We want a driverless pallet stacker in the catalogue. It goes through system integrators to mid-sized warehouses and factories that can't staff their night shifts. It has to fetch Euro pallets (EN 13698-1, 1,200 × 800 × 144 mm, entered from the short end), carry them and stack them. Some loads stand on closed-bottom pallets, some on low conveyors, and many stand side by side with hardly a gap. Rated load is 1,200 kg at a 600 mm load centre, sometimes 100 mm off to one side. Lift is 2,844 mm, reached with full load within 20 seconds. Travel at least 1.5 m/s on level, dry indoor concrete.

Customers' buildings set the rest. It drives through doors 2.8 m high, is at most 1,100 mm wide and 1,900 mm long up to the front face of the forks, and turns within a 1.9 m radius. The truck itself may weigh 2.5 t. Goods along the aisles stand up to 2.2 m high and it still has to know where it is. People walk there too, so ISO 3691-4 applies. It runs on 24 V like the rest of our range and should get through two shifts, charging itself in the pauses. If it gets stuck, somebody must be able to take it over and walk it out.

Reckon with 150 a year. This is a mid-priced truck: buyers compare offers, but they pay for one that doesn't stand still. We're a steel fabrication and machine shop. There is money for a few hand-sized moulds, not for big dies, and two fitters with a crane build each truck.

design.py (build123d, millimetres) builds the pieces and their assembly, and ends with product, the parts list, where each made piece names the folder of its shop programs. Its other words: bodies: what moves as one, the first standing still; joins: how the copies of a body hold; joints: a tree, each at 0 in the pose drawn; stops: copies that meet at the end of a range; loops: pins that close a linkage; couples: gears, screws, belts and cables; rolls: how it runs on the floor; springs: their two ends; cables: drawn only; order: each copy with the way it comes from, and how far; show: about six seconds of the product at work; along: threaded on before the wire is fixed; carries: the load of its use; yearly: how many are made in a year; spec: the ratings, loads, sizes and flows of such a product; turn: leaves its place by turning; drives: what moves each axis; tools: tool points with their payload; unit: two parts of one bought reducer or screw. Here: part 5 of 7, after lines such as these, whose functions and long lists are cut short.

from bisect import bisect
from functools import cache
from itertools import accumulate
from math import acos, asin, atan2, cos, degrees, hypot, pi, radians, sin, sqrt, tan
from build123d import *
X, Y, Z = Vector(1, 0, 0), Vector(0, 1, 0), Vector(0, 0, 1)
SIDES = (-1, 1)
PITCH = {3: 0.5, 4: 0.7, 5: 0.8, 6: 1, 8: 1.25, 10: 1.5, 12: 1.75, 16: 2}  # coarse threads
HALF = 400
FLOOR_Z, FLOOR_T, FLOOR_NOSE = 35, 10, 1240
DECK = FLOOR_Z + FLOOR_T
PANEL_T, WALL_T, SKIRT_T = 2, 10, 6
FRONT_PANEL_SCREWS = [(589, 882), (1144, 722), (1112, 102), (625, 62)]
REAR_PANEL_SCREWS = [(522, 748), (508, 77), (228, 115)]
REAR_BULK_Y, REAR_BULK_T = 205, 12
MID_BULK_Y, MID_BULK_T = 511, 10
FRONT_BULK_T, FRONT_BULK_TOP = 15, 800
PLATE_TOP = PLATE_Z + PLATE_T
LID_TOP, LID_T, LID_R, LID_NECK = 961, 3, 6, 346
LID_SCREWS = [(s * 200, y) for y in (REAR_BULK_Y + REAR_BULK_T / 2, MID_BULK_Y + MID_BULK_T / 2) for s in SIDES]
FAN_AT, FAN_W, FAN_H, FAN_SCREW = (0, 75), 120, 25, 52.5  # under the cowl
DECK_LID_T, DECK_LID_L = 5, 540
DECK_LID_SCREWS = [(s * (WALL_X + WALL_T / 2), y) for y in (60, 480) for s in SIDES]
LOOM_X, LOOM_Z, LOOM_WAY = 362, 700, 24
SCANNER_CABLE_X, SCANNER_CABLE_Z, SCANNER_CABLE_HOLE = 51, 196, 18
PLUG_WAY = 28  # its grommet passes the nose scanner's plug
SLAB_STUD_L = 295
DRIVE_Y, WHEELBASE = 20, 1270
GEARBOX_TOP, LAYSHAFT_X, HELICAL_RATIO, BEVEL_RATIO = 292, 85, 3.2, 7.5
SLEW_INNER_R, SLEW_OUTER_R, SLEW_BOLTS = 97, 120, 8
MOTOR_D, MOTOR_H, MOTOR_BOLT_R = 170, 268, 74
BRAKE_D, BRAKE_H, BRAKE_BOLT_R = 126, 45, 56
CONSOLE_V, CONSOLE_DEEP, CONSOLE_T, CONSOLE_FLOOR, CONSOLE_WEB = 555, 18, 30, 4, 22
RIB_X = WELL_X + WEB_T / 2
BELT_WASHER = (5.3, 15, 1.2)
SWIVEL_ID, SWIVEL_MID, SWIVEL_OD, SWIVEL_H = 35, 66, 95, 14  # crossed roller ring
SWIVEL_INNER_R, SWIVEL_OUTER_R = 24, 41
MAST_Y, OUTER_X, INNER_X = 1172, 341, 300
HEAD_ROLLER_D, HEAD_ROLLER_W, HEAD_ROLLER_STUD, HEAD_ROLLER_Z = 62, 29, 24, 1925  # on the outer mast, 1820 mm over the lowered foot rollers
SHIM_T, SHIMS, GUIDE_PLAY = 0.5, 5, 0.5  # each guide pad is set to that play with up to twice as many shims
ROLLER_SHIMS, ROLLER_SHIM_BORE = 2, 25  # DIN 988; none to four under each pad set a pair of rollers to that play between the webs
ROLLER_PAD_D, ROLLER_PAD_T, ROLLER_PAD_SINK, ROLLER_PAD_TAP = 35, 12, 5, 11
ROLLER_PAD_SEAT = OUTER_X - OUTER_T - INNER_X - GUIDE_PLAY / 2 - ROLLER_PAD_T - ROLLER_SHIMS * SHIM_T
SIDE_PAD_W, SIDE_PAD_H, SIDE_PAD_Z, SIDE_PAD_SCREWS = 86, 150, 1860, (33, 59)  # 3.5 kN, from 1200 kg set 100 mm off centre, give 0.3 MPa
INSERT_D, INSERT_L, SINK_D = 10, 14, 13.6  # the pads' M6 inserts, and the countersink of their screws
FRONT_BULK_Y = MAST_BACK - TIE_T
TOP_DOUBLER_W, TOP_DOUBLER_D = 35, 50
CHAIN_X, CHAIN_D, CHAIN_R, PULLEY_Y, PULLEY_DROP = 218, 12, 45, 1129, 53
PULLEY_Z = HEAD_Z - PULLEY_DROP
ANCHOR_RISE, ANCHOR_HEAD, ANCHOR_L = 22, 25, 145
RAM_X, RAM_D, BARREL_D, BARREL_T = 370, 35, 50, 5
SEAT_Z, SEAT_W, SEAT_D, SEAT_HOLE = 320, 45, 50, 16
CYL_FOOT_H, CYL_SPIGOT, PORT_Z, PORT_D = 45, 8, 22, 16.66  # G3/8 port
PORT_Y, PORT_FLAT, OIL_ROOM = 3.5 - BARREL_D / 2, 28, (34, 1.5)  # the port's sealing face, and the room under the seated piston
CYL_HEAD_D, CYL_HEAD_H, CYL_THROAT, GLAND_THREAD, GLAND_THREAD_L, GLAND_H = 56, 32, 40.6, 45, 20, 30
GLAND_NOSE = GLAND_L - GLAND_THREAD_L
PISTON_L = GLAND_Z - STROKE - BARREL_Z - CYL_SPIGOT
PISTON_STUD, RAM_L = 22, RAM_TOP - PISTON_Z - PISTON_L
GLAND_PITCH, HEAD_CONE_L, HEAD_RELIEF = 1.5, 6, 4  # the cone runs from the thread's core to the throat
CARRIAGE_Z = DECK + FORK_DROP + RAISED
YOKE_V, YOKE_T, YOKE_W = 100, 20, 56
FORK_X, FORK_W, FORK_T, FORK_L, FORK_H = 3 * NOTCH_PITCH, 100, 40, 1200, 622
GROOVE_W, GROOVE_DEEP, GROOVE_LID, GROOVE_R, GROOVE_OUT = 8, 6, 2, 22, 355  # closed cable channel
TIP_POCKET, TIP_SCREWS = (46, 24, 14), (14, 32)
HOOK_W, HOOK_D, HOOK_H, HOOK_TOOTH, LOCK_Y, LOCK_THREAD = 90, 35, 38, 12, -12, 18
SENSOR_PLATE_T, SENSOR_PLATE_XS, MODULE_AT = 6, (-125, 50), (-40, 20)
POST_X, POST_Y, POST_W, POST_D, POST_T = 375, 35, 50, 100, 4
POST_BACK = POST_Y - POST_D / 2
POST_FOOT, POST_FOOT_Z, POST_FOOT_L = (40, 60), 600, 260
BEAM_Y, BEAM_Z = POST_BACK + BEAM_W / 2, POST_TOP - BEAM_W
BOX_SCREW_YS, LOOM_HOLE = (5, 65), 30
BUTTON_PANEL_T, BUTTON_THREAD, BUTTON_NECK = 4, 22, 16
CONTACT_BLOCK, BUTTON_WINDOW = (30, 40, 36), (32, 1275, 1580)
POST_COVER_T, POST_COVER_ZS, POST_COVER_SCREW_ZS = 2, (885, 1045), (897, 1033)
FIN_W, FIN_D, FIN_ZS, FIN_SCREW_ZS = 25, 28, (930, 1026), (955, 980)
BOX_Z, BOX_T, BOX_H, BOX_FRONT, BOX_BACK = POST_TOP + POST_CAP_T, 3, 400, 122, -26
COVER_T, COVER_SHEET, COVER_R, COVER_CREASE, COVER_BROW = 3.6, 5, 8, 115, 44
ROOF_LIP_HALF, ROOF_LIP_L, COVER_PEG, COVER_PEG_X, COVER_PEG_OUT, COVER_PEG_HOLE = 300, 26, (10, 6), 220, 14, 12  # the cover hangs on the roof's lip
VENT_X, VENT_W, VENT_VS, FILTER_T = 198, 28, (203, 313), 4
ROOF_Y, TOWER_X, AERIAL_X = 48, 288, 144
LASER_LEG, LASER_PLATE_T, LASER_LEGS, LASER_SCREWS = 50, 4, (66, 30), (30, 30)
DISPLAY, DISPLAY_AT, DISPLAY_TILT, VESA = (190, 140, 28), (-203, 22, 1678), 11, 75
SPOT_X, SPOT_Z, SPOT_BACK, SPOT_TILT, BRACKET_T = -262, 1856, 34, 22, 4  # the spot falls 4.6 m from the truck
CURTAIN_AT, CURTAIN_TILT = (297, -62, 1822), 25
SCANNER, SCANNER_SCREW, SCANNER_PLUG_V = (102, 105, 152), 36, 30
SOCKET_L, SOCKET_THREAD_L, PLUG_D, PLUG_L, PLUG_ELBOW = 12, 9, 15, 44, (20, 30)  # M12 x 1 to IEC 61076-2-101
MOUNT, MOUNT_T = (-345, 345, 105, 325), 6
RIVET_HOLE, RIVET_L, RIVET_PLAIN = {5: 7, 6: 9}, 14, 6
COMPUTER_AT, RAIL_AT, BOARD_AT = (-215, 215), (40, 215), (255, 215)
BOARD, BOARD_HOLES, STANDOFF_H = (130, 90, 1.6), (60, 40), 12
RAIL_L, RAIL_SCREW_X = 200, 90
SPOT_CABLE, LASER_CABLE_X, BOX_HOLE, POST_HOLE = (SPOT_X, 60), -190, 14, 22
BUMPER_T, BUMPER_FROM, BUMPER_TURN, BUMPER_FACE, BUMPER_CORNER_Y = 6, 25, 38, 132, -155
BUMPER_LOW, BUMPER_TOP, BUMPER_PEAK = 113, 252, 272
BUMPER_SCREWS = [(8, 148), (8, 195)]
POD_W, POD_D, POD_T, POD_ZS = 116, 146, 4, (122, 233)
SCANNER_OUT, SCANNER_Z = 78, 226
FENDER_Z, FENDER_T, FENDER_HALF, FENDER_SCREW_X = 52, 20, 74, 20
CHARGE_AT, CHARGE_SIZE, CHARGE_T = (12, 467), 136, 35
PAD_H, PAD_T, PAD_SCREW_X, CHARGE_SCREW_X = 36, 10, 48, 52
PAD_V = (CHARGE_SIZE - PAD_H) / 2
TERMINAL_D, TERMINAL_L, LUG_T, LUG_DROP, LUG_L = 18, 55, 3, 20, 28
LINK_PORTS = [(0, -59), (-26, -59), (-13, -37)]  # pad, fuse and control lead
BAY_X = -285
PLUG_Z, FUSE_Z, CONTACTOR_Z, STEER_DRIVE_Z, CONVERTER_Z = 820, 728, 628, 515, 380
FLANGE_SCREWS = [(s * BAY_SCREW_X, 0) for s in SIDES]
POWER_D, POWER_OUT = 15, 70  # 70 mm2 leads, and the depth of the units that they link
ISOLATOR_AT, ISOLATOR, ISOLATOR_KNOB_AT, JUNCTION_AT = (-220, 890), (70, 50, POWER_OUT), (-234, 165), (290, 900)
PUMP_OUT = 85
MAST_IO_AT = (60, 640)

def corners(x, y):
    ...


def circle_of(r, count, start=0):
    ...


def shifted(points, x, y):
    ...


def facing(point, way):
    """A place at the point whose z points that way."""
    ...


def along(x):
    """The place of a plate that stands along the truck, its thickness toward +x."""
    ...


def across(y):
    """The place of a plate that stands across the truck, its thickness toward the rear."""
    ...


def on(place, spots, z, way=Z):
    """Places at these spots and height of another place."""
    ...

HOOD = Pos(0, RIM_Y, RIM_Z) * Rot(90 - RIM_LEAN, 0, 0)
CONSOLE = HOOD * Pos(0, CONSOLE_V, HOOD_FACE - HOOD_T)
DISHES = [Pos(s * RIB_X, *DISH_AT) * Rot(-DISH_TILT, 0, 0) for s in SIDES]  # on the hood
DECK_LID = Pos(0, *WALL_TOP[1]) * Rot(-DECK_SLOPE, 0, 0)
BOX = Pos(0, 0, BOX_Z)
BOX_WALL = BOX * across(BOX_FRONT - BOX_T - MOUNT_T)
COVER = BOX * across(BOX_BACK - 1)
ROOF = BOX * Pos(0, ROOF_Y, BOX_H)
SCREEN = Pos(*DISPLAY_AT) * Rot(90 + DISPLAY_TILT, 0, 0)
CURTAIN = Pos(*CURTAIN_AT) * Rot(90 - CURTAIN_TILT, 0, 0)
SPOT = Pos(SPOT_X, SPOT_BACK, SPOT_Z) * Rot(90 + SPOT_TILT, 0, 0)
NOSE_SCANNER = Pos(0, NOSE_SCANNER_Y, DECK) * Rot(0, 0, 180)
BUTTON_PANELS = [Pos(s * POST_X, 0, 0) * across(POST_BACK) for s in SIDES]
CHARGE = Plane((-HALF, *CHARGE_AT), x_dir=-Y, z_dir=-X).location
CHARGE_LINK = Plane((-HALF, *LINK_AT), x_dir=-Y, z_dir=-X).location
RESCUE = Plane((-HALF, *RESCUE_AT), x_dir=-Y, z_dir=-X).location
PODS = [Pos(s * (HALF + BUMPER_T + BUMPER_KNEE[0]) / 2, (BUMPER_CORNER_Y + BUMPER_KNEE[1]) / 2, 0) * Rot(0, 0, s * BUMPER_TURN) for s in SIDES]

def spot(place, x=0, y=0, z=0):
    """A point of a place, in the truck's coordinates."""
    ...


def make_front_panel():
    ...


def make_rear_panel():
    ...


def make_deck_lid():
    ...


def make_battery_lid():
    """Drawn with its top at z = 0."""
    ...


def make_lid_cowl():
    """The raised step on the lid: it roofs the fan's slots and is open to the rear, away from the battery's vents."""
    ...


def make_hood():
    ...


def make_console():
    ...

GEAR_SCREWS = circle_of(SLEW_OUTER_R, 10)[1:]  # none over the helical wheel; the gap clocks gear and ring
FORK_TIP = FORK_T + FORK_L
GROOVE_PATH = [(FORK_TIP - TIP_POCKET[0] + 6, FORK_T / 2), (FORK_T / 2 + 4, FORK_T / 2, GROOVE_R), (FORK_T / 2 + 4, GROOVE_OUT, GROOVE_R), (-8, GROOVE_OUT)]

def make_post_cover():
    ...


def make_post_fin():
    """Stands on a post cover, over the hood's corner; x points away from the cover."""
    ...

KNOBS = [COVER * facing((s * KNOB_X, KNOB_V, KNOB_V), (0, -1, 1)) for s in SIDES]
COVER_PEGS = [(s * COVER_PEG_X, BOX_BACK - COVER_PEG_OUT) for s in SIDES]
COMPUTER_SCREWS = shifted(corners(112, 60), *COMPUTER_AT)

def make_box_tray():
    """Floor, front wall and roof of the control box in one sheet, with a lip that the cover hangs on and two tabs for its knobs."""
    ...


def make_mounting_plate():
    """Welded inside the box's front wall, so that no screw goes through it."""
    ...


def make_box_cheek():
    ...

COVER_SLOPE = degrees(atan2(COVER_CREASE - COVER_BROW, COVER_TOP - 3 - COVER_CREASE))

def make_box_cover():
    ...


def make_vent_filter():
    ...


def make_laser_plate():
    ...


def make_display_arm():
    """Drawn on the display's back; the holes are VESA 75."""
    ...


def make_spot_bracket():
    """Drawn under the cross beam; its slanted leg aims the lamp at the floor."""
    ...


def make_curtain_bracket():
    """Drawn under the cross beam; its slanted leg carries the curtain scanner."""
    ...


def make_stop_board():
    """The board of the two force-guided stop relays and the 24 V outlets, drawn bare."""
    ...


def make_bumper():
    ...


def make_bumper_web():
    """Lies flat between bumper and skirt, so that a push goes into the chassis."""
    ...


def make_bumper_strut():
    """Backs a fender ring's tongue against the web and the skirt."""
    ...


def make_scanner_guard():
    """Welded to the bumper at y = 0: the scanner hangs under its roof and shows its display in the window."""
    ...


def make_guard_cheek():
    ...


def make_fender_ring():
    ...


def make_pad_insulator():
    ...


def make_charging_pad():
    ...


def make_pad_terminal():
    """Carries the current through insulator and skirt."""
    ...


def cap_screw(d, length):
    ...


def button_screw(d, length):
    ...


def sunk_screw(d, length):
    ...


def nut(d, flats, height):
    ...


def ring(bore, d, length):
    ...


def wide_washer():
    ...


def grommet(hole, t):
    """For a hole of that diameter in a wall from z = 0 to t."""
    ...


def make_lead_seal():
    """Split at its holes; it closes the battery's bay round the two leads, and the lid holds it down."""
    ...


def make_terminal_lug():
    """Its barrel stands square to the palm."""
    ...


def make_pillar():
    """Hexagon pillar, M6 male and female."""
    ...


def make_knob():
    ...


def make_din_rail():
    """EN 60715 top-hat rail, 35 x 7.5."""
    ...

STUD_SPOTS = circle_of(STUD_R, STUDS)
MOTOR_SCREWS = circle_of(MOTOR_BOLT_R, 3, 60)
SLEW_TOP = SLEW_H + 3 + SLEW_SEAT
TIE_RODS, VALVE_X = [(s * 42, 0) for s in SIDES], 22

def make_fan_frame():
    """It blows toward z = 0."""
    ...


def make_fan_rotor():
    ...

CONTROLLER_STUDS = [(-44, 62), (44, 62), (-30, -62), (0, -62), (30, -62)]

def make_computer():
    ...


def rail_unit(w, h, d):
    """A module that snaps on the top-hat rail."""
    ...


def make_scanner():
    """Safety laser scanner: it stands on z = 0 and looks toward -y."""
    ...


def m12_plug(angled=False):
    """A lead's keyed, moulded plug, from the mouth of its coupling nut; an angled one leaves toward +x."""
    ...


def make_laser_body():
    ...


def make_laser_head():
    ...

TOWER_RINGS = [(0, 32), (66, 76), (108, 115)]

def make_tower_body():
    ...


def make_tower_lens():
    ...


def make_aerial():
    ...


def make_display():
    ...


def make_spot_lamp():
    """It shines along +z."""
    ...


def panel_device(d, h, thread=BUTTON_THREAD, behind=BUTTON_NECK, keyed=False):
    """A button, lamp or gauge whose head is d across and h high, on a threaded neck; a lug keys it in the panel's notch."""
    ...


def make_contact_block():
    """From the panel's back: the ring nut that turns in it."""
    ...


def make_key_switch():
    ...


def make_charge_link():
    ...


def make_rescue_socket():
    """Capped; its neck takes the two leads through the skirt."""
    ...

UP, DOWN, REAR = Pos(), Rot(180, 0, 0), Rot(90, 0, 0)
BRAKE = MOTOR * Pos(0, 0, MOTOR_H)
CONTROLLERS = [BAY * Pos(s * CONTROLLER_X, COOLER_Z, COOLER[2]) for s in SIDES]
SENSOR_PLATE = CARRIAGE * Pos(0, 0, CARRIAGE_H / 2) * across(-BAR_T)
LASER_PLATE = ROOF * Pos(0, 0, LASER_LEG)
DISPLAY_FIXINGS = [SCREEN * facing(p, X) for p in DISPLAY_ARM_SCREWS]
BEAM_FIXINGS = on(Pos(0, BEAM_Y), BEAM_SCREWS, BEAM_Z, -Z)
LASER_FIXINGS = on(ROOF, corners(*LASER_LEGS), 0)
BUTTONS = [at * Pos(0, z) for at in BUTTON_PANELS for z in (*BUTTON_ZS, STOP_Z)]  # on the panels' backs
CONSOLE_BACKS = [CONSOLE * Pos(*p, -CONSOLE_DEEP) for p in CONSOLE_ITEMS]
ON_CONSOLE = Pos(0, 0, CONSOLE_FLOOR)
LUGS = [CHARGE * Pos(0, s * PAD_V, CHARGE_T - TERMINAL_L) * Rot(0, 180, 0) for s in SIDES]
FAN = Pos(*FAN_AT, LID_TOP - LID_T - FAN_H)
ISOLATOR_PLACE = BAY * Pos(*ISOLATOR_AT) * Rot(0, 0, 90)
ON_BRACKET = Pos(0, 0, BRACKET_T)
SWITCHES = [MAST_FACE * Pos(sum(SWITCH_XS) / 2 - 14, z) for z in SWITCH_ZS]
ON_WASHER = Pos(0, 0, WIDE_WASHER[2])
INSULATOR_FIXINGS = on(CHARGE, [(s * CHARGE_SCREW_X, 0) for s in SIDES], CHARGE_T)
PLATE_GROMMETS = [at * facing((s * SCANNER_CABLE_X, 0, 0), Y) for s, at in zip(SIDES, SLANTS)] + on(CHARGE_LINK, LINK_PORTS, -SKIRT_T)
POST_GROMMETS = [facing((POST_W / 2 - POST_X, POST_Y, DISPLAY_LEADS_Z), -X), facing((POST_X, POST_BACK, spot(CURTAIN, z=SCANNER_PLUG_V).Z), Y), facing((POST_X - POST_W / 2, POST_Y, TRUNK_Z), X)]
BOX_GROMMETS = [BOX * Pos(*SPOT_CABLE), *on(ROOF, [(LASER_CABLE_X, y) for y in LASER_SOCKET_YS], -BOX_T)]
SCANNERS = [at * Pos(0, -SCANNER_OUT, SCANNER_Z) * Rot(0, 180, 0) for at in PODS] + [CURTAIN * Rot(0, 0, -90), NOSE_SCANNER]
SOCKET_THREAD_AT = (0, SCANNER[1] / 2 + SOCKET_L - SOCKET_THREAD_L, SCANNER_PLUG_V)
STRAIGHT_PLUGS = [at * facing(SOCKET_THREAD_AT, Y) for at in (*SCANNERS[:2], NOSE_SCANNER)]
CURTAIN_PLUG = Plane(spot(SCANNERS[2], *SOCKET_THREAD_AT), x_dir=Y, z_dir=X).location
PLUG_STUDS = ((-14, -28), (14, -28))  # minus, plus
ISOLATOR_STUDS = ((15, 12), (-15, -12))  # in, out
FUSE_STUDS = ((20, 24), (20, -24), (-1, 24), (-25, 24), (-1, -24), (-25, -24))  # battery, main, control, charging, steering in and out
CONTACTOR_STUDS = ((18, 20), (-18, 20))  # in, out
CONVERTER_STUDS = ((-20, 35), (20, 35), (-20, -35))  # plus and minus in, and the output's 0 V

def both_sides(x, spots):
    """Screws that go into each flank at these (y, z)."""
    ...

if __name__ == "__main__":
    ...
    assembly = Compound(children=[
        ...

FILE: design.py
        *[at * make_contact_block() for at in BUTTONS + CONSOLE_BACKS[:1]],  # Contact block
        *[at * Pos(0, POST_COVER_ZS[0]) * make_post_cover() for at in BUTTON_PANELS],  # Post cover
        *[p * button_screw(4, 8) for at in BUTTON_PANELS for p in on(at, [(0, z) for z in POST_COVER_SCREW_ZS], POST_COVER_T)],  # Post cover screw
        *[at * Pos(FIN_W / 2, FIN_ZS[0], POST_COVER_T) * Rot(0, -90, 0) * make_post_fin() for at in BUTTON_PANELS],  # Post fin
        *[p * button_screw(4, 12) for at in BUTTON_PANELS for p in on(at, [(0, z) for z in FIN_SCREW_ZS], 0, -Z)],  # Fin screw
        SCREEN * make_display_arm(),  # Display arm-1
        *[at * ON_BRACKET * button_screw(6, 16) for at in DISPLAY_FIXINGS],  # Display arm screw
        SCREEN * make_display(),  # Display-1
        *[at * button_screw(4, 10) for at in on(SCREEN, corners(VESA / 2, VESA / 2), -BRACKET_T, -Z)],  # Display screw
        Pos(SPOT_X, BEAM_Y, BEAM_Z) * make_spot_bracket(),  # Spot bracket-1
        Pos(CURTAIN_AT[0], BEAM_Y, BEAM_Z) * make_curtain_bracket(),  # Curtain bracket-1
        *[at * ON_BRACKET * button_screw(6, 16) for at in BEAM_FIXINGS],  # Beam screw
        SPOT * make_spot_lamp(),  # Spot lamp-1
        SPOT * DOWN * ON_BRACKET * button_screw(8, 12),  # Spot screw-1
        *[at * make_scanner() for at in SCANNERS],  # Safety scanner
        *[at * m12_plug() for at in STRAIGHT_PLUGS],  # Scanner plug
        CURTAIN_PLUG * m12_plug(angled=True),  # Curtain plug-1
        *[p * button_screw(5, 12) for at in PODS for p in on(at * Pos(0, -SCANNER_OUT), corners(SCANNER_SCREW, SCANNER_SCREW), SCANNER_Z + POD_T)],  # Scanner screw
        *[at * button_screw(5, 10) for at in on(CURTAIN, corners(SCANNER_SCREW, SCANNER_SCREW), -BRACKET_T, -Z)],  # Curtain screw
        *[at * sunk_screw(5, 16) for at in on(NOSE_SCANNER, corners(SCANNER_SCREW, SCANNER_SCREW), 0.08 - FLOOR_T, -Z)],  # Nose scanner screw

        BOX * make_box_tray(),  # Box tray-1
        *[BOX * along(x) * make_box_cheek() for x in (-HALF, HALF - BOX_T)],  # Box cheek
        *[at * button_screw(8, 12) for at in on(BOX, [(s * POST_X, y) for s in SIDES for y in BOX_SCREW_YS], BOX_T)],  # Box screw
        COVER * make_box_cover(),  # Box cover-1
        *[COVER * Pos(s * VENT_X, COVER_CREASE, COVER_CREASE) * Rot(-COVER_SLOPE, 0, 0) * Pos(0, sum(VENT_VS) / 2 - COVER_CREASE + 5, -COVER_T) * make_vent_filter() for s in SIDES],  # Vent filter
        *[at * make_knob() for at in KNOBS],  # Cover knob
        *[at * ring(0, *COVER_PEG) for at in on(BOX, COVER_PEGS, BOX_H)],  # Cover peg
        BOX_WALL * Pos(0, 0, -MOUNT_T) * make_mounting_plate(),  # Mounting plate-1
        BOX_WALL * Pos(*COMPUTER_AT) * make_computer(),  # Vehicle computer-1
        *[at * button_screw(5, 8) for at in on(BOX_WALL, COMPUTER_SCREWS, 3)],  # Computer screw
        BOX_WALL * Pos(*RAIL_AT) * make_din_rail(),  # Rail-1
        *[at * button_screw(5, 6) for at in on(BOX_WALL * Pos(*RAIL_AT), [(s * RAIL_SCREW_X, 0) for s in SIDES], 1)],  # Rail screw
        BOX_WALL * Pos(RAIL_AT[0] + 25, RAIL_AT[1]) * rail_unit(105, 96, 118),  # Safety controller-1
        BOX_WALL * Pos(RAIL_AT[0] - 56, RAIL_AT[1]) * rail_unit(40, 110, 90),  # Network switch-1
        *[at * ring(3, 4.2, STANDOFF_H) for at in on(BOX_WALL * Pos(*BOARD_AT), corners(*BOARD_HOLES), -MOUNT_T)],  # Board standoff
        BOX_WALL * Pos(*BOARD_AT, STANDOFF_H - MOUNT_T) * make_stop_board(),  # Stop board-1
        *[at * cap_screw(3, 8) for at in on(BOX_WALL * Pos(*BOARD_AT), corners(*BOARD_HOLES), STANDOFF_H - MOUNT_T + BOARD[2])],  # Board screw
        *[at * make_pillar() for at in LASER_FIXINGS],  # Laser pillar
        LASER_PLATE * make_laser_plate(),  # Laser plate-1
        *[at * button_screw(6, 12) for at in on(LASER_PLATE, corners(*LASER_LEGS), LASER_PLATE_T)],  # Laser plate screw
        LASER_PLATE * Pos(0, 0, LASER_PLATE_T) * make_laser_body(),  # Laser body-1
        LASER_PLATE * Pos(0, 0, LASER_PLATE_T + 58) * make_laser_head(),  # Laser head-1
        *[at * button_screw(5, 10) for at in on(LASER_PLATE, corners(*LASER_SCREWS), 0, -Z)],  # Laser screw
        *[ROOF * Pos(s * TOWER_X, 0) * make_tower_body() for s in SIDES],  # Tower body
        *[ROOF * Pos(s * TOWER_X, 0, z) * make_tower_lens() for s in SIDES for _, z in TOWER_RINGS[:2]],  # Tower lens
        *[ROOF * Pos(s * AERIAL_X, 0) * make_aerial() for s in SIDES],  # Aerial

        *[at * grommet(POST_HOLE, POST_T) for at in POST_GROMMETS],  # Post grommet
        *[at * grommet(BOX_HOLE, BOX_T) for at in BOX_GROMMETS],  # Box grommet
        *[at * grommet(SCANNER_CABLE_HOLE, SKIRT_T) for at in PLATE_GROMMETS],  # Plate grommet
        across(REAR_BULK_Y + REAR_BULK_T) * Pos(LOOM_X, LOOM_Z) * grommet(LOOM_WAY, REAR_BULK_T),  # Rear grommet-1
        across(MID_BULK_Y + MID_BULK_T) * Pos(LOOM_X, LOOM_Z) * grommet(LOOM_WAY, MID_BULK_T),  # Mid grommet-1
        across(FRONT_BULK_Y) * Pos(0, DECK + SCANNER_PLUG_V) * grommet(PLUG_WAY, FRONT_BULK_T),  # Front grommet-1
        across(REAR_BULK_Y + REAR_BULK_T) * make_lead_seal(),  # Lead seal-1

        Pos() * make_bumper(),  # Bumper-1
        Pos(0, 0, BUMPER_LOW) * make_bumper_web(),  # Bumper web-1
        *[at * Pos(0, BUMPER_T, FENDER_Z) * along(-BUMPER_T / 2) * make_bumper_strut() for at in PODS],  # Bumper strut
        *[at * make_scanner_guard() for at in PODS],  # Scanner guard
        *[at * along(x) * make_guard_cheek() for at in PODS for x in (-POD_W / 2, POD_W / 2 - POD_T)],  # Guard cheek
        *[at * Pos(0, 0, FENDER_Z) * make_fender_ring() for at in PODS],  # Fender ring
        *[at * facing((s * FENDER_SCREW_X, BUMPER_T, FENDER_Z + FENDER_T / 2), Y) * button_screw(8, 20) for at in PODS for s in SIDES],  # Fender screw
        *[at * button_screw(10, 20) for at in both_sides(HALF + BUMPER_T, BUMPER_SCREWS)],  # Bumper screw
        CHARGE * make_pad_insulator(),  # Pad insulator-1
        *[at * wide_washer() for at in INSULATOR_FIXINGS],  # Insulator washer
        *[at * ON_WASHER * button_screw(6, 45) for at in INSULATOR_FIXINGS],  # Insulator screw
        *[CHARGE * Pos(0, s * PAD_V, CHARGE_T) * make_charging_pad() for s in SIDES],  # Charging pad
        *[at * sunk_screw(6, 25) for at in on(CHARGE, corners(PAD_SCREW_X, PAD_V), CHARGE_T + PAD_T - 0.08)],  # Pad screw
        *[at * DOWN * make_pad_terminal() for at in LUGS],  # Pad terminal
        *[at * sunk_screw(8, 80) for at in on(CHARGE, [(0, s * PAD_V) for s in SIDES], CHARGE_T + PAD_T - 0.14)],  # Terminal screw
        *[at * make_terminal_lug() for at in LUGS],  # Terminal lug
        *[at * Pos(0, 0, LUG_T) * ring(8.4, 16, 1.6) for at in LUGS],  # Terminal washer
        *[at * Pos(0, 0, LUG_T + 1.6) * nut(8, 13, 6.8) for at in LUGS],  # Terminal nut
        CHARGE_LINK * make_charge_link(),  # Charge link-1
        *[at * button_screw(5, 16) for at in on(CHARGE_LINK, [(26, s * 60) for s in SIDES], -SKIRT_T, -Z)],  # Charge link screw
        RESCUE * make_rescue_socket(),  # Rescue socket-1
        *[at * button_screw(6, 12) for at in on(RESCUE, FLANGE_SCREWS, 4)],  # Rescue socket screw

        *[along(x) * make_front_panel() for x in (-HALF, HALF - PANEL_T)],  # Front panel
        *[along(x) * make_rear_panel() for x in (-HALF, HALF - PANEL_T)],  # Rear panel
        *[at * button_screw(8, 10) for at in both_sides(HALF, FRONT_PANEL_SCREWS + REAR_PANEL_SCREWS)],  # Panel screw
        DECK_LID * make_deck_lid(),  # Deck lid-1
        *[at * button_screw(5, 12) for at in on(DECK_LID, DECK_LID_SCREWS, DECK_LID_T) + on(UP, LID_SCREWS, LID_TOP)],  # Lid screw
        Pos(0, 0, LID_TOP) * make_battery_lid(),  # Battery lid-1
        Pos(0, 0, LID_TOP) * make_lid_cowl(),  # Lid cowl-1
        FAN * make_fan_frame(),  # Fan frame-1
        FAN * make_fan_rotor(),  # Fan rotor-1
        *[at * cap_screw(4, 30) for at in on(FAN, corners(FAN_SCREW, FAN_SCREW), 0, -Z)],  # Fan screw
        HOOD * make_hood(),  # Hood-1
        CONSOLE * make_console(),  # Console-1
        *[at * button_screw(5, 16) for at in on(CONSOLE, [(s * RIB_X, 0) for s in SIDES], CONSOLE_FLOOR - CONSOLE_DEEP)],  # Hood screw
        *[HOOD * at * ring(*BELT_WASHER) for at in DISHES],  # Belt washer
        *[HOOD * at * Pos(0, 0, BELT_WASHER[2]) * button_screw(5, 16) for at in DISHES],  # Belt screw
        CONSOLE_BACKS[0] * ON_CONSOLE * make_key_switch(),  # Key switch-1
        CONSOLE_BACKS[1] * ON_CONSOLE * panel_device(44, 18),  # Service socket-1
        CONSOLE_BACKS[2] * ON_CONSOLE * panel_device(72, 16),  # Battery gauge-1
        *[at * DOWN * nut(BUTTON_THREAD, 27, 5) for at in CONSOLE_BACKS[1:]],  # Console nut
    ])


# ======== Helpers for the product ========
S235, S355, DC01, C45, CRMO = "mild steel S235", "structural steel S355", "steel DC01", "steel C45", "alloy steel 42CrMo4"
WHITE, GREY, BLACK, ZINC, BRIGHT = "#f2f2f2 paint", "#38383a paint", "#262628 paint", "zinc steel", "steel"
DARK, CABLE = "#232325 plastic", "black rubber"
POWER_UNIT = "hydraulic power unit 24 V 3 kW, 12 L/min, 6 L tank, check valve, relief 140 bar"
FORK_ARM = "forged fork arm ISO 2328 class 2B, 100 x 40 x 1200, tested to ISO 2330, with hooks, cable channel and tip pocket"


def every(name, last, first=1):
    return [f"{name}-{k}" for k in range(first, last + 1)]


def one(*names):
    return [f"{name}-1" for name in names]


def made(material, finish, *names, **more):
    return {name: {"folder": name.lower().replace(" ", "_"), "material": material, "finish": finish, **more} for name in names}


def standard(size, *names, finish=ZINC):
    return {name: {"bought": size, "finish": finish} for name in names}


def bought(what, finish, grams, *threads, material="steel", **words):
    return {"bought": what, "finish": finish, "material": material, "grams": grams, **words, **({"threads": [t for group in threads for t in group]} if threads else {})}


def tapped(d, depth, starts, way=-Z, pitch=None, male=False):
    return [{"male": male, "d": d, "pitch": pitch or PITCH[d], "from": list(p), "to": list(Vector(p) + way * depth)} for p in starts]


def stud(d, length, start=(0, 0, 0), way=-Z, pitch=None):
    return tapped(d, length, [start], way, pitch, True)


def at_height(spots, z):
    return [(*p, z) for p in spots]


def joined(how, first, others):
    return [[first, other, how] for other in others]


def paired(how, firsts, seconds):
    return [[a, b, how] for a, b in zip(firsts, seconds)]


def way(place, direction=Z):
    """A direction of a place, in the truck's coordinates."""
    return spot(place, *direction) - spot(place)


def put(copies, direction=Z, travel=60):
    return {"put": [copies] if isinstance(copies, str) else copies, "from": list(direction), "travel": travel}


def by_way(copies, *moves):
    return {"put": [copies] if isinstance(copies, str) else copies, "path": [list(move) for move in moves]}


def wound(strip):
    """A split strip that is curled into its groove."""
    return {"put": [strip], "in_place": "wound"}


def in_turn(copies, direction=Z, travel=60):
    return [put(copy, direction, travel) for copy in copies]


def from_sides(copies, travel=60, inward=False):
    """The first half comes from the left and the second from the right."""
    half = len(copies) // 2
    return [put(side, X * (-s if inward else s), travel) for s, side in zip(SIDES, (copies[:half], copies[half:]))]


def group(name, *steps):
    return {"group": name, "steps": list(steps)}


def bearing(k, name="Bearing"):
    return [f"{name} inner ring-{k}", f"{name} outer ring-{k}"]


def roller(k):
    return [f"Roller stub-{k}", f"Roller tyre-{k}"]


def roller_pad(k):
    """A roller's shims, side pad and screw, in the order that they go in."""
    return [*every("Roller shim", ROLLER_SHIMS * k, ROLLER_SHIMS * (k - 1) + 1), f"Roller pad-{k}", f"Roller pad screw-{k}"]


def shimmed(name, k, place, inserts):
    """A guide pad is made up aside with its inserts and shims, and let down into its seat."""
    label, back = f"{name.lower()} pad {k}", -way(place)
    shims = every(f"{name} shim", SHIMS * k, SHIMS * (k - 1) + 1)
    return [group(label, put(f"{name} pad-{k}"), put(inserts, back, 20), *in_turn(shims, back, 20)), put(f"@{label}", Z, SIDE_PAD_H + 20)]


def hinge(name, parent, place, axis=Z, **more):
    return {"name": name, "type": "hinge", "on": parent, "moves": name, "at": list(place.position), "axis": list(axis), **more}


def slide(name, parent, at, axis, travel, **more):
    return {"name": name, "type": "slide", "on": parent, "moves": name, "at": list(at), "axis": list(axis), "range": travel, **more}


def cable(d, *stretches, finish=CABLE, r=None):
    """A cable along straight runs with rounded corners. A stretch is a list of points on the chassis, or (body, points)."""
    through = []
    for body, points in (s if isinstance(s, tuple) else ("chassis", s) for s in stretches):
        points = [Vector(p) for p in points]
        ways = [(b - a).normalized() for a, b in zip(points, points[1:])]
        marks = [(points[0], ways[0])]
        for p, a, b in zip(points[1:], ways, ways[1:]):
            reach = (r or 3.3 * d) * tan(radians(a.get_angle(b)) / 2)
            marks += [(p - a * reach, a), (p + b * reach, b)]
        for p, w in marks + [(points[-1], ways[-1])]:
            if not through or (p - Vector(through[-1][1])).length > 0.5:
                through.append([body, list(p), list(w)])
    return {"d": d, "finish": finish, "through": through}


def bay(x, z, out):
    """A point that far behind the rear bulkhead."""
    return (x, REAR_BULK_Y - out, z)


def link(d, a, b, y, finish=CABLE):
    """A lead between two terminals of the drive bay that loops back to y."""
    return cable(d, [a, (a[0], y, a[2]), (b[0], y, b[2]), b], finish=finish)


def strap(d, a, b, finish=CABLE):
    """A short lead whose lugs lie on two studs of the drive bay."""
    a, b = (Vector(p) + Y * 2 for p in (a, b))
    rim = (b - a).normalized() * 6
    return cable(d, [a + rim, b - rim], finish=finish)


def in_box(x, z, out):
    return tuple(spot(BOX_WALL, x, z, out))


def up_post(s, k, z, end, start=()):
    """The k-th lead in a post, from the height z through the cap and up to a plug that faces down."""
    x, y = shifted(circle_of(9.5, 7), s * POST_X, POST_Y)[k]
    level = BOX_Z + 70 + 8 * k
    return [*start, (x, y, z), (x, y, level), (end[0], end[1], level), end]


def into_post(s, k):
    """The way in beside the post's foot."""
    x = s * (POST_X - 12 + 12 * k)
    return [(x, -2, 570 + 30 * k), (x, -2, POST_FOOT_Z + POST_FOOT_L - 20)]


def over_pulley(x, start, end):
    """Up from the chassis, round a pulley of the inner mast and down to the carriage."""
    arc = [["inner mast", [x, PULLEY_Y - CHAIN_R * cos(radians(a)), PULLEY_Z + CHAIN_R * sin(radians(a))], [0, sin(radians(a)), cos(radians(a))]] for a in range(0, 181, 45)]
    return {**start, "through": start["through"] + arc + end["through"]}

# ======== Terminals and cable ways ========
RED, BLUE, ORANGE = "#b02020 plastic", "#2040a0 plastic", "#d06a18 plastic"
STUDS_OF = lambda z, studs: [bay(BAY_X + x, z + v, POWER_OUT + 10) for x, v in studs]
MINUS, PLUS = STUDS_OF(PLUG_Z, PLUG_STUDS)
ISOLATOR_IN, ISOLATOR_OUT = (tuple(spot(ISOLATOR_PLACE, *p, POWER_OUT + 10)) for p in ISOLATOR_STUDS)
FUSE_IN, MAIN_FUSE, CONTROL_FUSE, CHARGE_FUSE, STEER_FUSE_IN, STEER_FUSE = STUDS_OF(FUSE_Z, FUSE_STUDS)
CONTACTOR_IN, CONTACTOR_OUT = STUDS_OF(CONTACTOR_Z, CONTACTOR_STUDS)
COIL = bay(BAY_X, CONTACTOR_Z - 20, POWER_OUT)
STEER_IN = [bay(BAY_X + s * 22, STEER_DRIVE_Z + 45, 56) for s in SIDES]
*CONVERTER_IN, CONVERTER_ZERO = [bay(BAY_X + x, CONVERTER_Z + v, 50) for x, v in CONVERTER_STUDS]
TRACTION, HOIST = ([tuple(spot(c, *p, 62)) for p in CONTROLLER_STUDS] for c in CONTROLLERS)
SIGNAL = lambda k, x, v=6: tuple(spot(CONTROLLERS[k], x, v, 66))
BEFORE = lambda p, y: (p[0], y, p[2])
COMPUTER = lambda x, s: in_box(COMPUTER_AT[0] + x, COMPUTER_AT[1] + s * 85, 24)
SAFETY = lambda x, s=-1: in_box(RAIL_AT[0] + 25 + x, RAIL_AT[1] + s * 54, 87)
SWITCH = lambda x, s: in_box(RAIL_AT[0] - 56 + x, RAIL_AT[1] + s * 61, 59)
TERMINAL = lambda x, s=-1: in_box(BOARD_AT[0] + x, BOARD_AT[1] + s * BOARD[1] / 2, STANDOFF_H - MOUNT_T + 7)
MAST_IO = lambda x: (MAST_IO_AT[0] + x, FRONT_BULK_Y - FRONT_BULK_T - 20, MAST_IO_AT[1] + 60)
CARRIAGE_IO = lambda s, v=0: tuple(spot(SENSOR_PLATE, MODULE_AT[0] + s * 38, MODULE_AT[1] + v, 22))
JUNCTION = lambda s, v: bay(JUNCTION_AT[0] + s * 38, JUNCTION_AT[1] + v, 20)
CONTACTS = lambda s, z, end=0, x=0: (s * POST_X + x, POST_BACK + 18, z + end * CONTACT_BLOCK[1] / 2)
KEY = lambda x: tuple(spot(CONSOLE_BACKS[0], x, 0, -CONTACT_BLOCK[2]))
LINK_PORT = lambda k, inside=-3: tuple(spot(CHARGE_LINK, *LINK_PORTS[k], -inside))
LUG = lambda k, on=0: tuple(spot(LUGS[k], 0, -LUG_DROP, LUG_L + on))
SPOT_LEAD = spot(SPOT, 0, -19)
ENCODER_TOP = GEARBOX_TOP + MOTOR_H + BRAKE_H + 40
PORT = lambda s: (s * RAM_X, MAST_Y + PORT_Y - 30, SEAT_Z + PORT_Z)
CORD_LOOP_Z = CARRIAGE_Z + YOKE_V - 45
TEE_Y = MID_BULK_Y + MID_BULK_T + 20


def over_top(a, b, z):
    return [a, (a[0], a[1], z), (b[0], b[1], z), b]


def in_loom(k):
    """The k-th lead's way rearward through the battery's bay."""
    x, z = shifted(circle_of(5, 4), LOOM_X, LOOM_Z)[k]
    return [(x, 700, z), (x, 165 + 2 * (z - LOOM_Z), z)]


def off_steering(k, d, lead, end):
    """From the top of the steered unit, with a slack loop over it."""
    return cable(d, ("steering", [(k, DRIVE_Y, ENCODER_TOP), (k, DRIVE_Y, ENCODER_TOP + 30)]), [*lead, end])


def brake_lead(x, lead, finish=CABLE):
    """From the brake's gland, with a slack loop over the steered unit."""
    return cable(4, ("steering", [spot(BRAKE, x, -73, 30), spot(BRAKE, x, -88, 30), spot(BRAKE, x, -88, 70), (x, 5, ENCODER_TOP + 15), (x, 5, ENCODER_TOP + 35)]), lead, finish=finish)


def switch_lead(k, run):
    """From a mast switch by that run into the loom, and on to the safety junction."""
    v = 36 * k - 18
    return cable(4, [spot(SWITCHES[k], -32, 0, 7), *run, *in_loom(1 + 2 * k), (LOOM_X + 8 * k, 185, JUNCTION_AT[1] + v), JUNCTION(1, v)])


def laser_lead(y, drop, end, finish):
    """From a socket of the navigation laser through the roof, and down to a plug that faces up."""
    return cable(5, [spot(LASER_PLATE, -78, y, 18), spot(LASER_PLATE, LASER_CABLE_X, y, 18), spot(ROOF, LASER_CABLE_X, y, -drop), (*end[:2], BOX_Z + BOX_H - drop), end], finish=finish)


def floor_scanner_lead(s, plug, pod, slant):
    inside, turn = spot(slant, s * SCANNER_CABLE_X, 32), spot(plug, z=PLUG_L + 18)
    return [spot(plug, z=PLUG_L), turn, turn + way(pod, X) * -s * 70, spot(slant, s * (SCANNER_CABLE_X + 60), -24), spot(slant, s * SCANNER_CABLE_X, -24), inside,
            (inside.X, inside.Y, PLATE_TOP + 6), (inside.X, -45, PLATE_TOP + 12), (s * 250, -20, 400), *into_post(s, 0)]


def fork_lead(s, fork):
    level = FORK_W - GROOVE_LID - GROOVE_DEEP / 2
    groove = [spot(fork, *p[:2], level) for p in GROOVE_PATH[:3]] + [spot(fork, -25, GROOVE_OUT, level)]
    x, end = SENSOR_PLATE_XS[s > 0] + s * 10, CARRIAGE_IO(s, -18)
    return cable(4, ("carriage", groove + [(x, groove[-1].Y, end[2]), (x, end[1] - 12, end[2]), (end[0], end[1] - 4, end[2])]), r=GROOVE_R - 3)


product = {
    "name": "Driverless counterbalanced pallet stacker",
    "yearly": 150,
    "pieces": {
        **made(S355, WHITE, "Floor plate", "Side wall", "Rear bulkhead", "Mid bulkhead", "Front bulkhead", "Toe plate", "Toe rib", "Well web", "Drive plate"),
        **made(S355, GREY, "Hood rib", "Stop peg", "Display arm", "Spot bracket", "Curtain bracket"),
        **made(S235, WHITE, "Skirt"),
        **made(DC01, WHITE, "Front panel", "Rear panel"),
        **made(S235, BLACK, "Ballast slab", "Ballast wing", "Battery stop", "Deck lid", "Battery lid", "Lid cowl", "Post cover", "Camera bracket", "Sensor plate", "Cylinder strap"),
        **made(S355, BLACK, "Left upright", "Right upright", "Mast tie", "Top tie", "Lifting eye", "Top doubler", "Foot doubler", "Cylinder seat", "Inner upright", "Inner tie", "Head plate", "Head rib", "Pulley hanger"),
        **made(S355, BLACK, "Cylinder foot", "Cylinder barrel", "Carriage bar", "Carriage cheek", "Chain yoke", "Tiller base", "Tiller ear", "Tiller stop", "Spring lug", "Tiller arm", "Tiller tongue"),
        **made(S355, BLACK, "Cylinder head", threads=tapped(GLAND_THREAD, CYL_HEAD_H - 5 - HEAD_CONE_L - HEAD_RELIEF, [(0, 0, CYL_HEAD_H - 5)], pitch=GLAND_PITCH)),
        **made("cast iron", "blackened steel", "Cylinder gland", threads=stud(GLAND_THREAD, GLAND_THREAD_L - 4, (0, 0, GLAND_NOSE), Z, GLAND_PITCH)),
        **made("ductile iron", BRIGHT, "Piston", threads=stud(16, PISTON_STUD - 4, (0, 0, PISTON_L + 4), Z)),
        **made("hardened shaft steel", "chrome", "Ram", threads=tapped(16, 25, [(0, 0, 0)], Z) + tapped(12, 25, [(0, 0, RAM_L)])),
        **made(CRMO, "blackened steel", "Load axle", "Pulley pin", "Steering gear", "Steering pinion"),
        **made(C45, "blackened steel", "Chain pulley", "Tiller pin", "Cross pin", "Tiller spindle", "Spacer ring", "Axle collar", "End washer"),
        **made("spring steel", BRIGHT, "Cord spring"),
        **made("stainless steel 304", BRIGHT, "Side shim", "Back shim"),
        **made("rubber NBR", CABLE, "Tiller buffer"),
        **made("aluminium 6061-T6", GREY, "Tiller cap"),
        **made("PC-ABS", "#28282a plastic", "Front shell", "Rear shell"),
        **made("PC-ABS", "#66666a plastic", "Pod cover"),
        **made("ABS", "#3c3c3e plastic", "Hood", "Console", "Box cover"),
        **made("PC", "clear", "Lower guard", "Upper guard"),
        **made(S235, GREY, "Left post", "Right post", "Post foot", "Post cap", "Cross beam", "Button panel", "Box tray", "Box cheek", "Mounting plate", "Laser plate"),
        **made(S235, GREY, "Bumper", "Bumper web", "Bumper strut", "Scanner guard", "Guard cheek", "Fender ring"),
        **made("foam", "#0c0c0c plastic", "Vent filter"),
        **made("aluminium 5052-H32", "aluminium", "Cooling plate"),
        **made("acetal (POM)", DARK, "Pad insulator", "Side pad", "Back pad", "Cord slider", "Post fin"),
        **made("copper", "copper", "Charging pad", "Pad terminal"),
        **made("FR4", "green plastic", "Stop board"),

        # Screws are set with medium thread locker, as are the pistons and the glands; faces that carry current stay bare.
        **standard(f"ROD M10x{SLAB_STUD_L}", "Slab stud"),
        **standard("ISO7040 M10", "Slab nut"),
        **standard("ISO7040 M6", "Clevis nut"),
        **standard("ISO4762 M10x250", "Wing bolt"),
        **standard("ISO7089 M10", "Slab washer"),
        **standard("ISO4017 M16x35", "Mast bolt"),
        **standard("ISO4032 M16", "Anchor nut", "Anchor lock nut", finish="blackened steel"),
        **standard("ISO4035 M12x1", "Belly switch nut", "Tiller button nut", "Home sensor nut"),
        **standard("ISO4026 M8x35", "Axle set screw"),
        **standard("ISO10642 M8x80", "Terminal screw"),
        **standard("ISO7089 M8", "Terminal washer"),
        **standard("ISO4032 M8", "Terminal nut"),
        **standard("ISO4762 M10x30", "Edge sensor screw", "Backrest screw"),
        **standard("ISO4762 M10x25", "Pump screw", "Fork stop screw"),
        **standard("ISO4762 M8x35", "Slewing screw"),
        **standard("ISO4762 M8x30", "Gear screw", "Strap screw"),
        **standard("ISO4762 M6x55", "Brake screw"),
        **standard("ISO4762 M6x30", "Controller screw"),
        **standard("ISO4762 M6x20", "Motor screw", "Steer motor screw"),
        **standard("ISO4762 M6x16", "Bay screw", "Mast module screw"),
        **standard("ISO4762 M5x25", "Cord clamp screw"),
        **standard("ISO4762 M5x20", "Swivel screw"),
        **standard("ISO4762 M5x12", "Height encoder screw"),
        **standard("ISO4762 M4x30", "Fan screw"),
        **standard("ISO4762 M4x16", "Tip sensor screw", "Mast switch screw"),
        **standard("ISO4762 M4x10", "Encoder screw", "Tiller sensor screw"),
        **standard("ISO4762 M3x8", "Board screw"),
        **standard("ISO7380 M10x30", "Post screw", finish="blackened steel"),
        **standard("ISO7380 M10x20", "Bumper screw", finish="blackened steel"),
        **standard("ISO7380 M8x20", "End screw", "Fender screw"),
        **standard("ISO7380 M8x12", "Box screw", "Spot screw"),
        **standard("ISO7380 M8x10", "Panel screw"),
        **standard("ISO7380 M6x45", "Insulator screw", finish="blackened steel"),
        **standard("ISO7380 M6x30", "Guard screw"),
        **standard("ISO7380 M6x16", "Upper guard screw", "Sensor plate screw", "Display arm screw", "Beam screw", "Roller pad screw"),
        **standard("ISO7380 M6x20", "Tiller cap screw", finish="blackened steel"),
        **standard("ISO7380 M6x16", "Cross pin screw", finish="blackened steel"),
        **standard("ISO7380 M6x12", "Horn screw", "Camera screw", "Laser plate screw", "Rescue socket screw"),
        **standard("ISO7380 M6x10", "Carriage module screw"),
        **standard("ISO7380 M5x20", "Tiller base screw"),
        **standard("ISO7380 M5x16", "Hood screw", "Belt screw", "Charge link screw", "Button panel screw", finish="blackened steel"),
        **standard("ISO7380 M5x12", "Lid screw", "Scanner screw", finish="blackened steel"),
        **standard("ISO7380 M5x12", "Beam face screw"),
        **standard("ISO7380 M5x10", "Curtain screw", "Laser screw"),
        **standard("ISO7380 M5x8", "Computer screw"),
        **standard("ISO7380 M5x6", "Rail screw"),
        **standard("ISO7380 M4x12", "Fin screw"),
        **standard("ISO7380 M4x10", "Display screw"),
        **standard("ISO7380 M4x8", "Post cover screw", "Post top screw", finish="blackened steel"),
        **standard("ISO10642 M6x40", "Back pad screw", finish="blackened steel"),
        **standard("ISO10642 M6x30", "Side pad screw", finish="blackened steel"),
        **standard("ISO10642 M6x25", "Pad screw"),
        **standard("ISO10642 M5x16", "Nose scanner screw"),
        **standard("TAPPING 4.2x22", "Handle screw"),
        **standard("TAPPING 4.2x16", "Pod screw"),
        **standard("TAPPING 4.2x13", "Throttle screw"),
        **standard("STANDOFF M3x12", "Board standoff"),
        **standard("BEARING 6205", "Bearing inner ring", "Bearing outer ring", finish=BRIGHT),
        "Pulley inner ring": bought("sealed ball bearing 6305 C3, 25 x 62 x 17", BRIGHT, 70),
        "Pulley outer ring": bought("sealed ball bearing 6305 C3, 25 x 62 x 17", BRIGHT, 160),
        **{name: bought(f"flush blind rivet nut M{d}", ZINC, grams, tapped(d, RIVET_L - RIVET_PLAIN, [(0, 0, -RIVET_PLAIN)])) for name, d, grams in (("Panel rivet nut", 5, 1.7), ("Rivet nut", 6, 3.4))},
        "Bumper nut": bought("weld nut DIN 929 M10", WHITE, 10, tapped(10, 8, [(0, 0, 0)], Z)),
        "Oil tee nut": bought("bulkhead lock nut M22 x 1.5", ZINC, 22, tapped(22, 7, [(0, 0, 0)], Z, 1.5)),
        "Head roller nut": bought("thin nut M24 x 1.5", "blackened steel", 65, tapped(HEAD_ROLLER_STUD, 12, [(0, 0, 0)], Z, 1.5)),
        "Console nut": bought("panel nut M22 x 1", DARK, 2, tapped(BUTTON_THREAD, 5, [(0, 0, 0)], Z, 1), material="PA6"),
        "Slider pin": bought("shoulder screw ISO 7379 8 x 100 M6", "blackened steel", 47, stud(6, 11)),
        "Clevis screw": bought("shoulder screw ISO 7379 8 x 16 M6", "blackened steel", 14, stud(6, 11)),
        "Ram screw shim": bought("shim ring DIN 988 17 x 24 x 1", BRIGHT, 2),
        "Ram screw": bought("shoulder screw ISO 7379 16 x 40 M12", "blackened steel", 110, stud(12, 18)),
        "Ball washer": bought("hardened spherical washer DIN 6319 C 17", "blackened steel", 13),
        "Cone seat": bought("hardened conical seat DIN 6319 D 19", "blackened steel", 18),
        "Pad insert": bought("screw-in thread insert M6 in M10 x 14", "brass", 5, stud(INSERT_D, INSERT_L, way=Z), tapped(6, INSERT_L, [(0, 0, 0)], Z), material="brass"),
        "Cross pin sleeve": bought("spacer sleeve 12.2 x 16 x 36.5", DARK, 3.5, material="PA6"),
        **{name: bought("gas spring 10/22, stroke 50, 1150 N, oil-damped to 20 mm/s on extension, with clevis and eye", finish, grams) for name, finish, grams in (
            ("Gas spring rod", "blackened steel", 100), ("Gas spring tube", BLACK, 150))},
        "Slider sleeve": bought("spacer sleeve 8.4 x 12 x 35", DARK, 3, material="PA6"),
        "Terminal lug": bought("angled tinned cable lug 35 mm2 M8", "nickel", 35, material="copper"),
        "Window plug": bought("rubber blanking grommet 80 x 6", CABLE, 22, material="rubber"),
        "Cord clamp": bought("cable clamp 6 mm", DARK, 4, material="PA6"),
        "Piston seal": bought("piston U-seal 32 x 40 x 6.3, polyurethane", BLUE, 4, material="TPU"),
        "Wiper": bought("rod wiper 35 x 42 x 4.7, polyurethane", BLUE, 3, material="TPU"),
        "Piston guide": bought("guide strip 1.5 x 9.5 for a 40 mm bore, bronze-filled PTFE", "#6a5a48 plastic", 5, material="PTFE", flexible=True),
        "Rod guide": bought("guide strip 1.5 x 9.5 for a 35 mm rod, bronze-filled PTFE", "#6a5a48 plastic", 5, material="PTFE", flexible=True),
        "Guard washer": bought("wide washer 6.4 x 18 x 1.6", ZINC, 3),
        "Belt washer": bought("wide washer 5.3 x 15 x 1.2, black", "blackened steel", 1.5),
        "Insulator washer": bought("wide washer 6.4 x 18 x 1.6, black", "blackened steel", 3),
        "Post grommet": bought("rubber grommet 22 x 4", CABLE, 4, material="rubber"),
        "Box grommet": bought("rubber grommet 14 x 3", CABLE, 2, material="rubber"),
        "Plate grommet": bought("rubber grommet 18 x 6", CABLE, 3, material="rubber"),
        "Rear grommet": bought("rubber grommet 24 x 12", CABLE, 4, material="rubber"),
        "Mid grommet": bought("rubber grommet 24 x 10", CABLE, 4, material="rubber"),
        "Front grommet": bought("rubber grommet 28 x 15", CABLE, 6, material="rubber"),
        "Lead seal": bought("split rubber cable entry 70 x 43 for two 15 mm leads", CABLE, 50, material="rubber"),
        "Pinion key": bought("parallel key DIN 6885 A 6 x 6 x 22", BRIGHT, 6),
        "Tiller bush": bought("flanged plain bush 16 x 18 x 17", "bronze", 9, material="bronze"),
        "Guard spacer": bought("spacer sleeve 6.6 x 14 x 16", ZINC, 15),
        "Backrest sleeve": bought("spacer sleeve 10.5 x 24 x 12", "blackened steel", 35),
        "Laser pillar": bought("hexagon pillar M6 x 50", "blackened steel", 55, stud(6, 12), tapped(6, 14, [(0, 0, LASER_LEG)])),
        "Cover knob": bought("fluted knob M6 x 16", "#151515 plastic", 18, stud(6, 16), material="PA6"),
        "Cover peg": bought("weld pin 10 x 6", GREY, 4),
        "Rail": bought("top-hat rail EN 60715 35 x 7.5", ZINC, 70),
        "Wheel nut": bought("flange nut DIN 6923 M12", "brass", 20, tapped(12, 12, [(0, 0, 12)])),
        "Fork": bought(FORK_ARM, BLACK, 56400, tapped(4, 12, [(FORK_TIP - x, FORK_T / 2, FORK_W - TIP_POCKET[2]) for x in TIP_SCREWS])),
        "Fork hook": bought(FORK_ARM, BLACK, 1020, tapped(LOCK_THREAD, HOOK_H, [(0, LOCK_Y, HOOK_H)], pitch=1.5)),
        "Fork lock pin": bought("sprung fork lock pin M18 x 1.5", "blackened steel", 130, stud(LOCK_THREAD, 20, pitch=1.5)),
        "Chain anchor": bought("leaf chain anchor bolt M16 for BL444, with pin and end link", "blackened steel", 290, stud(16, ANCHOR_L)),
        "Roller stub": bought("adjustable combination mast roller 90 mm with weld-in stub", BRIGHT, 285, tapped(6, ROLLER_PAD_TAP, [(0, 0, ROLLER_PAD_SEAT)])),
        "Roller tyre": bought("adjustable combination mast roller 90 mm with weld-in stub", BRIGHT, 715),
        "Roller pad": bought("bronze side pad 35 x 12, sold with the adjustable mast roller", "bronze", 95, material="bronze"),
        "Roller shim": bought("shim ring DIN 988 25 x 35 x 0.5", BRIGHT, 1.8),
        "Head roller stud": bought("sealed cam follower 62 x 29 with M24 x 1.5 stud", "blackened steel", 360, stud(HEAD_ROLLER_STUD, 14.5, (0, 0, -TOP_DOUBLER_W), pitch=1.5)),
        "Head roller tyre": bought("sealed cam follower 62 x 29 with M24 x 1.5 stud", "blackened steel", 480),
        "Load wheel": bought("polyurethane load roller 85 x 105 on a steel core", "#3a3a3a plastic", 1700),
        "Drive wheel": bought("polyurethane drive wheel 254 x 102 on an iron hub", "#8a3a22 plastic", 13000),

        **{name: bought("helical-bevel wheel gearbox 24:1, taper roller bearings, oil bath", finish, grams, *threads) for name, finish, grams, *threads in (
            ("Gearbox case", BLACK, 15500, tapped(8, 12, at_height(GEAR_SCREWS, GEARBOX_TOP)), tapped(6, 11, at_height(MOTOR_SCREWS, GEARBOX_TOP))),
            ("Input pinion", BRIGHT, 160), ("Layshaft", BRIGHT, 2200), ("Wheel shaft", BRIGHT, 5200, tapped(12, 30, at_height(STUD_SPOTS, -10), Z, male=True)))},
        "Slewing inner ring": bought("sealed four-point ball slewing ring 176 x 262 x 27", BRIGHT, 2300, tapped(8, 20, at_height(circle_of(SLEW_INNER_R, SLEW_BOLTS, 22.5), SLEW_TOP))),
        "Slewing outer ring": bought("sealed four-point ball slewing ring 176 x 262 x 27", BRIGHT, 2700),
        "Drive stator": bought("AC traction motor 24 V 3 kW, 3000 rpm", "aluminium", 17000, tapped(6, 14, at_height(circle_of(BRAKE_BOLT_R, 3, 90), MOTOR_H))),
        "Drive rotor": bought("AC traction motor 24 V 3 kW, 3000 rpm", BRIGHT, 10000),
        "Brake body": bought("spring-applied brake 24 V 25 W, 32 Nm", ZINC, 3000, tapped(4, 10, [(s * 34, 0, BRAKE_H) for s in SIDES])),
        "Brake disc": bought("spring-applied brake 24 V 25 W, 32 Nm", "#6a5a48 plastic", 250),
        "Drive encoder": bought("two-channel safety encoder 24 V", "aluminium", 200),
        **{name: bought("AC steering motor 24 V 400 W with encoder and planetary gearbox 40:1", finish, grams, *threads) for name, finish, grams, *threads in (
            ("Steer reducer", BRIGHT, 1900), ("Steer output", BRIGHT, 1200, tapped(8, 20, [(0, 0, 0)], Z)), ("Steer stator", BLACK, 2300), ("Steer rotor", BRIGHT, 1000))},
        "Home sensor": bought("inductive sensor M12 24 V, 4 mm range", "nickel", 30, stud(12, 45, way=Z, pitch=1)),
        "Sector sensor": bought("inductive safety sensor M12 24 V, 4 mm range", "nickel", 30, stud(12, 45, way=Z, pitch=1)),
        "Swivel inner ring": bought("sealed crossed roller ring 35 x 95 x 15", "blackened steel", 190, tapped(5, SWIVEL_H, at_height(circle_of(SWIVEL_INNER_R, 4, 45), SWIVEL_H + 1))),
        "Swivel outer ring": bought("sealed crossed roller ring 35 x 95 x 15", "blackened steel", 430),
        "Tiller sensor": bought("hollow-shaft angle sensor 24 V, two channels", DARK, 35, material="PA6"),
        "Sensor rotor": bought("hollow-shaft angle sensor 24 V, two channels", DARK, 5, material="PA6"),
        "Throttle body": bought("butterfly throttle 24 V with return spring and tiller pitch sensor", DARK, 110, material="PA6"),
        "Throttle wings": bought("butterfly throttle 24 V with return spring and tiller pitch sensor", "#77777a plastic", 120, material="PA6"),
        "Belly switch": bought("belly reversing switch 24 V with return spring", DARK, 40, stud(12, 14, pitch=1), material="PA6"),
        "Belly pad": bought("belly reversing switch 24 V with return spring", "#8a8a8d plastic", 40, material="PA6"),
        "Tiller button": bought("sealed hold-to-run push button 12 mm 24 V", "#77777a plastic", 6, stud(12, 14, pitch=1), material="PA6"),

        "Pump block": bought(POWER_UNIT, "aluminium", 4200, tapped(20, 24, [(VALVE_X, 0, PUMP_OUT + 55)], pitch=1.5),
                             *[tapped(6, 16, [(x, s * 30, PUMP_OUT) for x, _ in TIE_RODS], Y * -s) for s in SIDES]),
        "Pump motor": bought(POWER_UNIT, BLACK, 12500, tapped(6, 12, at_height(TIE_RODS, 0), male=True)),
        "Oil tank": bought(POWER_UNIT, "white plastic", 5500, tapped(6, 12, at_height(TIE_RODS, 0), Z, male=True), material="HDPE"),
        "Lowering valve": bought(POWER_UNIT, DARK, 400, stud(20, 18, pitch=1.5)),
        "Oil tee": bought("hydraulic bulkhead tee M22 x 1.5 with gauge port, 250 bar", ZINC, 320, stud(22, 24, pitch=1.5), tapped(14, 12, [(16, 0, 20)], -X, 1.5)),
        "Pressure sensor": bought("pressure sensor 250 bar 24 V, M14 x 1.5 with face seal", BRIGHT, 70, stud(14, 10, pitch=1.5)),
        "Burst valve": bought("hose burst valve G3/8 with face seal, 250 bar", ZINC, 70, stud(PORT_D, 12, pitch=1.337)),

        "Battery": bought("valve-regulated lead-acid traction battery 24 V 375 Ah, DIN 43535 B, insulated connectors", "#4a4a4e paint", 288000),
        "Battery plug": bought("battery connector DIN 320 A", "#808084 plastic", 700, material="PA6"),
        "Battery switch": bought("push-pull battery disconnect switch 24 V 300 A", DARK, 550, material="PBT-GF30"),
        "Battery switch knob": bought("push-pull battery disconnect switch 24 V 300 A", "#3a2022 plastic", 30, material="PA6"),
        "Fuse block": bought("fuse block: 300 A main, 160 A charging, 50 A steering, 15 A control", DARK, 450, material="PBT-GF30"),
        "Main contactor": bought("main contactor 300 A, 700 A for 30 s, with mirror contact, coil 24 V 12 W", DARK, 800, material="PBT-GF30"),
        "Traction controller": bought("AC motor controller 24 V 350 A with safe torque off and fan output, CAN", DARK, 2200, material="aluminium"),
        "Pump controller": bought("DC pump controller 24 V 300 A with enable input and valve driver, CAN", DARK, 2200, material="aluminium"),
        "Steer controller": bought("AC steering controller 24 V 50 A, CAN", DARK, 700, material="aluminium"),
        "Converter": bought("fused buck-boost converter 24 V to 24 V 300 W, common minus", "aluminium", 650, material="aluminium"),
        "Safety junction": bought("passive M12 junction box 24 V, IP67", DARK, 150, material="PA6"),
        "Fan frame": bought("axial fan 120 x 25, 24 V 5 W", DARK, 110, material="PBT-GF30"),
        "Fan rotor": bought("axial fan 120 x 25, 24 V 5 W", DARK, 70, material="PBT-GF30"),
        "Horn": bought("horn 24 V 30 W", "brass", 200),
        "Key switch": bought("key switch 22 mm 24 V", "blackened steel", 60, stud(BUTTON_THREAD, BUTTON_NECK, pitch=1)),
        "Service socket": bought("capped CAN service socket 22 mm", DARK, 40, stud(BUTTON_THREAD, BUTTON_NECK, pitch=1), material="PA6"),
        "Battery gauge": bought("battery gauge and hour meter 24 V", DARK, 110, stud(BUTTON_THREAD, BUTTON_NECK, pitch=1), material="PC"),
        "Charge link": bought("charging contactor and CAN link 24 V 150 A", BLACK, 900, tapped(5, 12, [(26, s * 60, 0) for s in SIDES], Z), material="aluminium"),
        "Rescue socket": bought("capped panel socket 24 V 160 A with touch-proof contacts, for a service battery", DARK, 300, material="PA6"),
        "Mast module": bought("CAN sensor module 24 V, IP67", DARK, 350, material="PA6"),
        "Carriage module": bought("CAN sensor hub 24 V, IP67", DARK, 180, material="PA6"),
        "Height encoder": bought("draw-wire encoder 3 m, 24 V", "aluminium", 700, material="aluminium"),
        "Wire damper": bought("draw-wire end damper M8", DARK, 200, stud(8, 14, way=Z), material="PA6"),
        "Mast switch": bought("flat inductive safety sensor 24 V, 8 mm range", DARK, 35, material="PBT-GF30"),
        "Mast camera": bought("side obstacle sensor 24 V", "#55555a paint", 160, tapped(6, 12, [(0, 0, 0)], Y), material="aluminium"),
        "Fork tip sensor": bought("photoelectric fork-tip sensor 24 V", DARK, 25, material="PBT-GF30"),
        "Load edge sensor": bought("photoelectric load-edge sensor 24 V", DARK, 60, material="PBT-GF30"),
        "Pallet sensor nut": bought("sensor lock nut M18x1", "nickel", 6, tapped(18, 4, [(0, 0, 0)], Z, 1)),
        "Pallet sensor": bought("photoelectric pallet-seated sensor M18 24 V, set to 55 mm", "nickel", 60, stud(18, 52, way=Z, pitch=1)),
        "Safety scanner": bought("safety laser scanner 270 degrees 24 V 8 W", DARK, 1200, tapped(5, 10, at_height(corners(SCANNER_SCREW, SCANNER_SCREW), 0), Z),
                                 stud(12, SOCKET_THREAD_L, SOCKET_THREAD_AT, Y, 1), material="aluminium"),
        **{name: bought(f"{form} M12 plug, A-coded, moulded on its lead", DARK, 15, tapped(12, SOCKET_THREAD_L + 1, [(0, 0, 0)], Z, 1), material="PA6") for name, form in (
            ("Scanner plug", "straight"), ("Curtain plug", "angled"))},
        "Laser body": bought("navigation laser scanner 360 degrees 24 V 10 W", "#48484c paint", 650, tapped(5, 10, at_height(corners(*LASER_SCREWS), 0), Z), material="aluminium"),
        "Laser head": bought("navigation laser scanner 360 degrees 24 V 10 W", "#b0101c plastic", 150, material="PC"),
        "Tower body": bought("signal tower 24 V 2 W, two tiers", DARK, 110, stud(BUTTON_THREAD, 12, pitch=1), material="PC"),
        "Tower lens": bought("signal tower 24 V 2 W, two tiers", "#e8e8ea plastic", 20, material="PC"),
        "Aerial": bought("stub aerial 2.4 and 5 GHz", DARK, 50, stud(12, 10, pitch=1), material="ASA"),
        "Display": bought("touch display 7 inch 24 V 8 W", "#505054 paint", 900, tapped(4, 10, at_height(corners(VESA / 2, VESA / 2), 0), Z), material="aluminium"),
        "Spot lamp": bought("blue warning spot lamp 24 V 6 W", DARK, 380, tapped(8, 14, [(0, 0, 0)], Z), material="aluminium"),
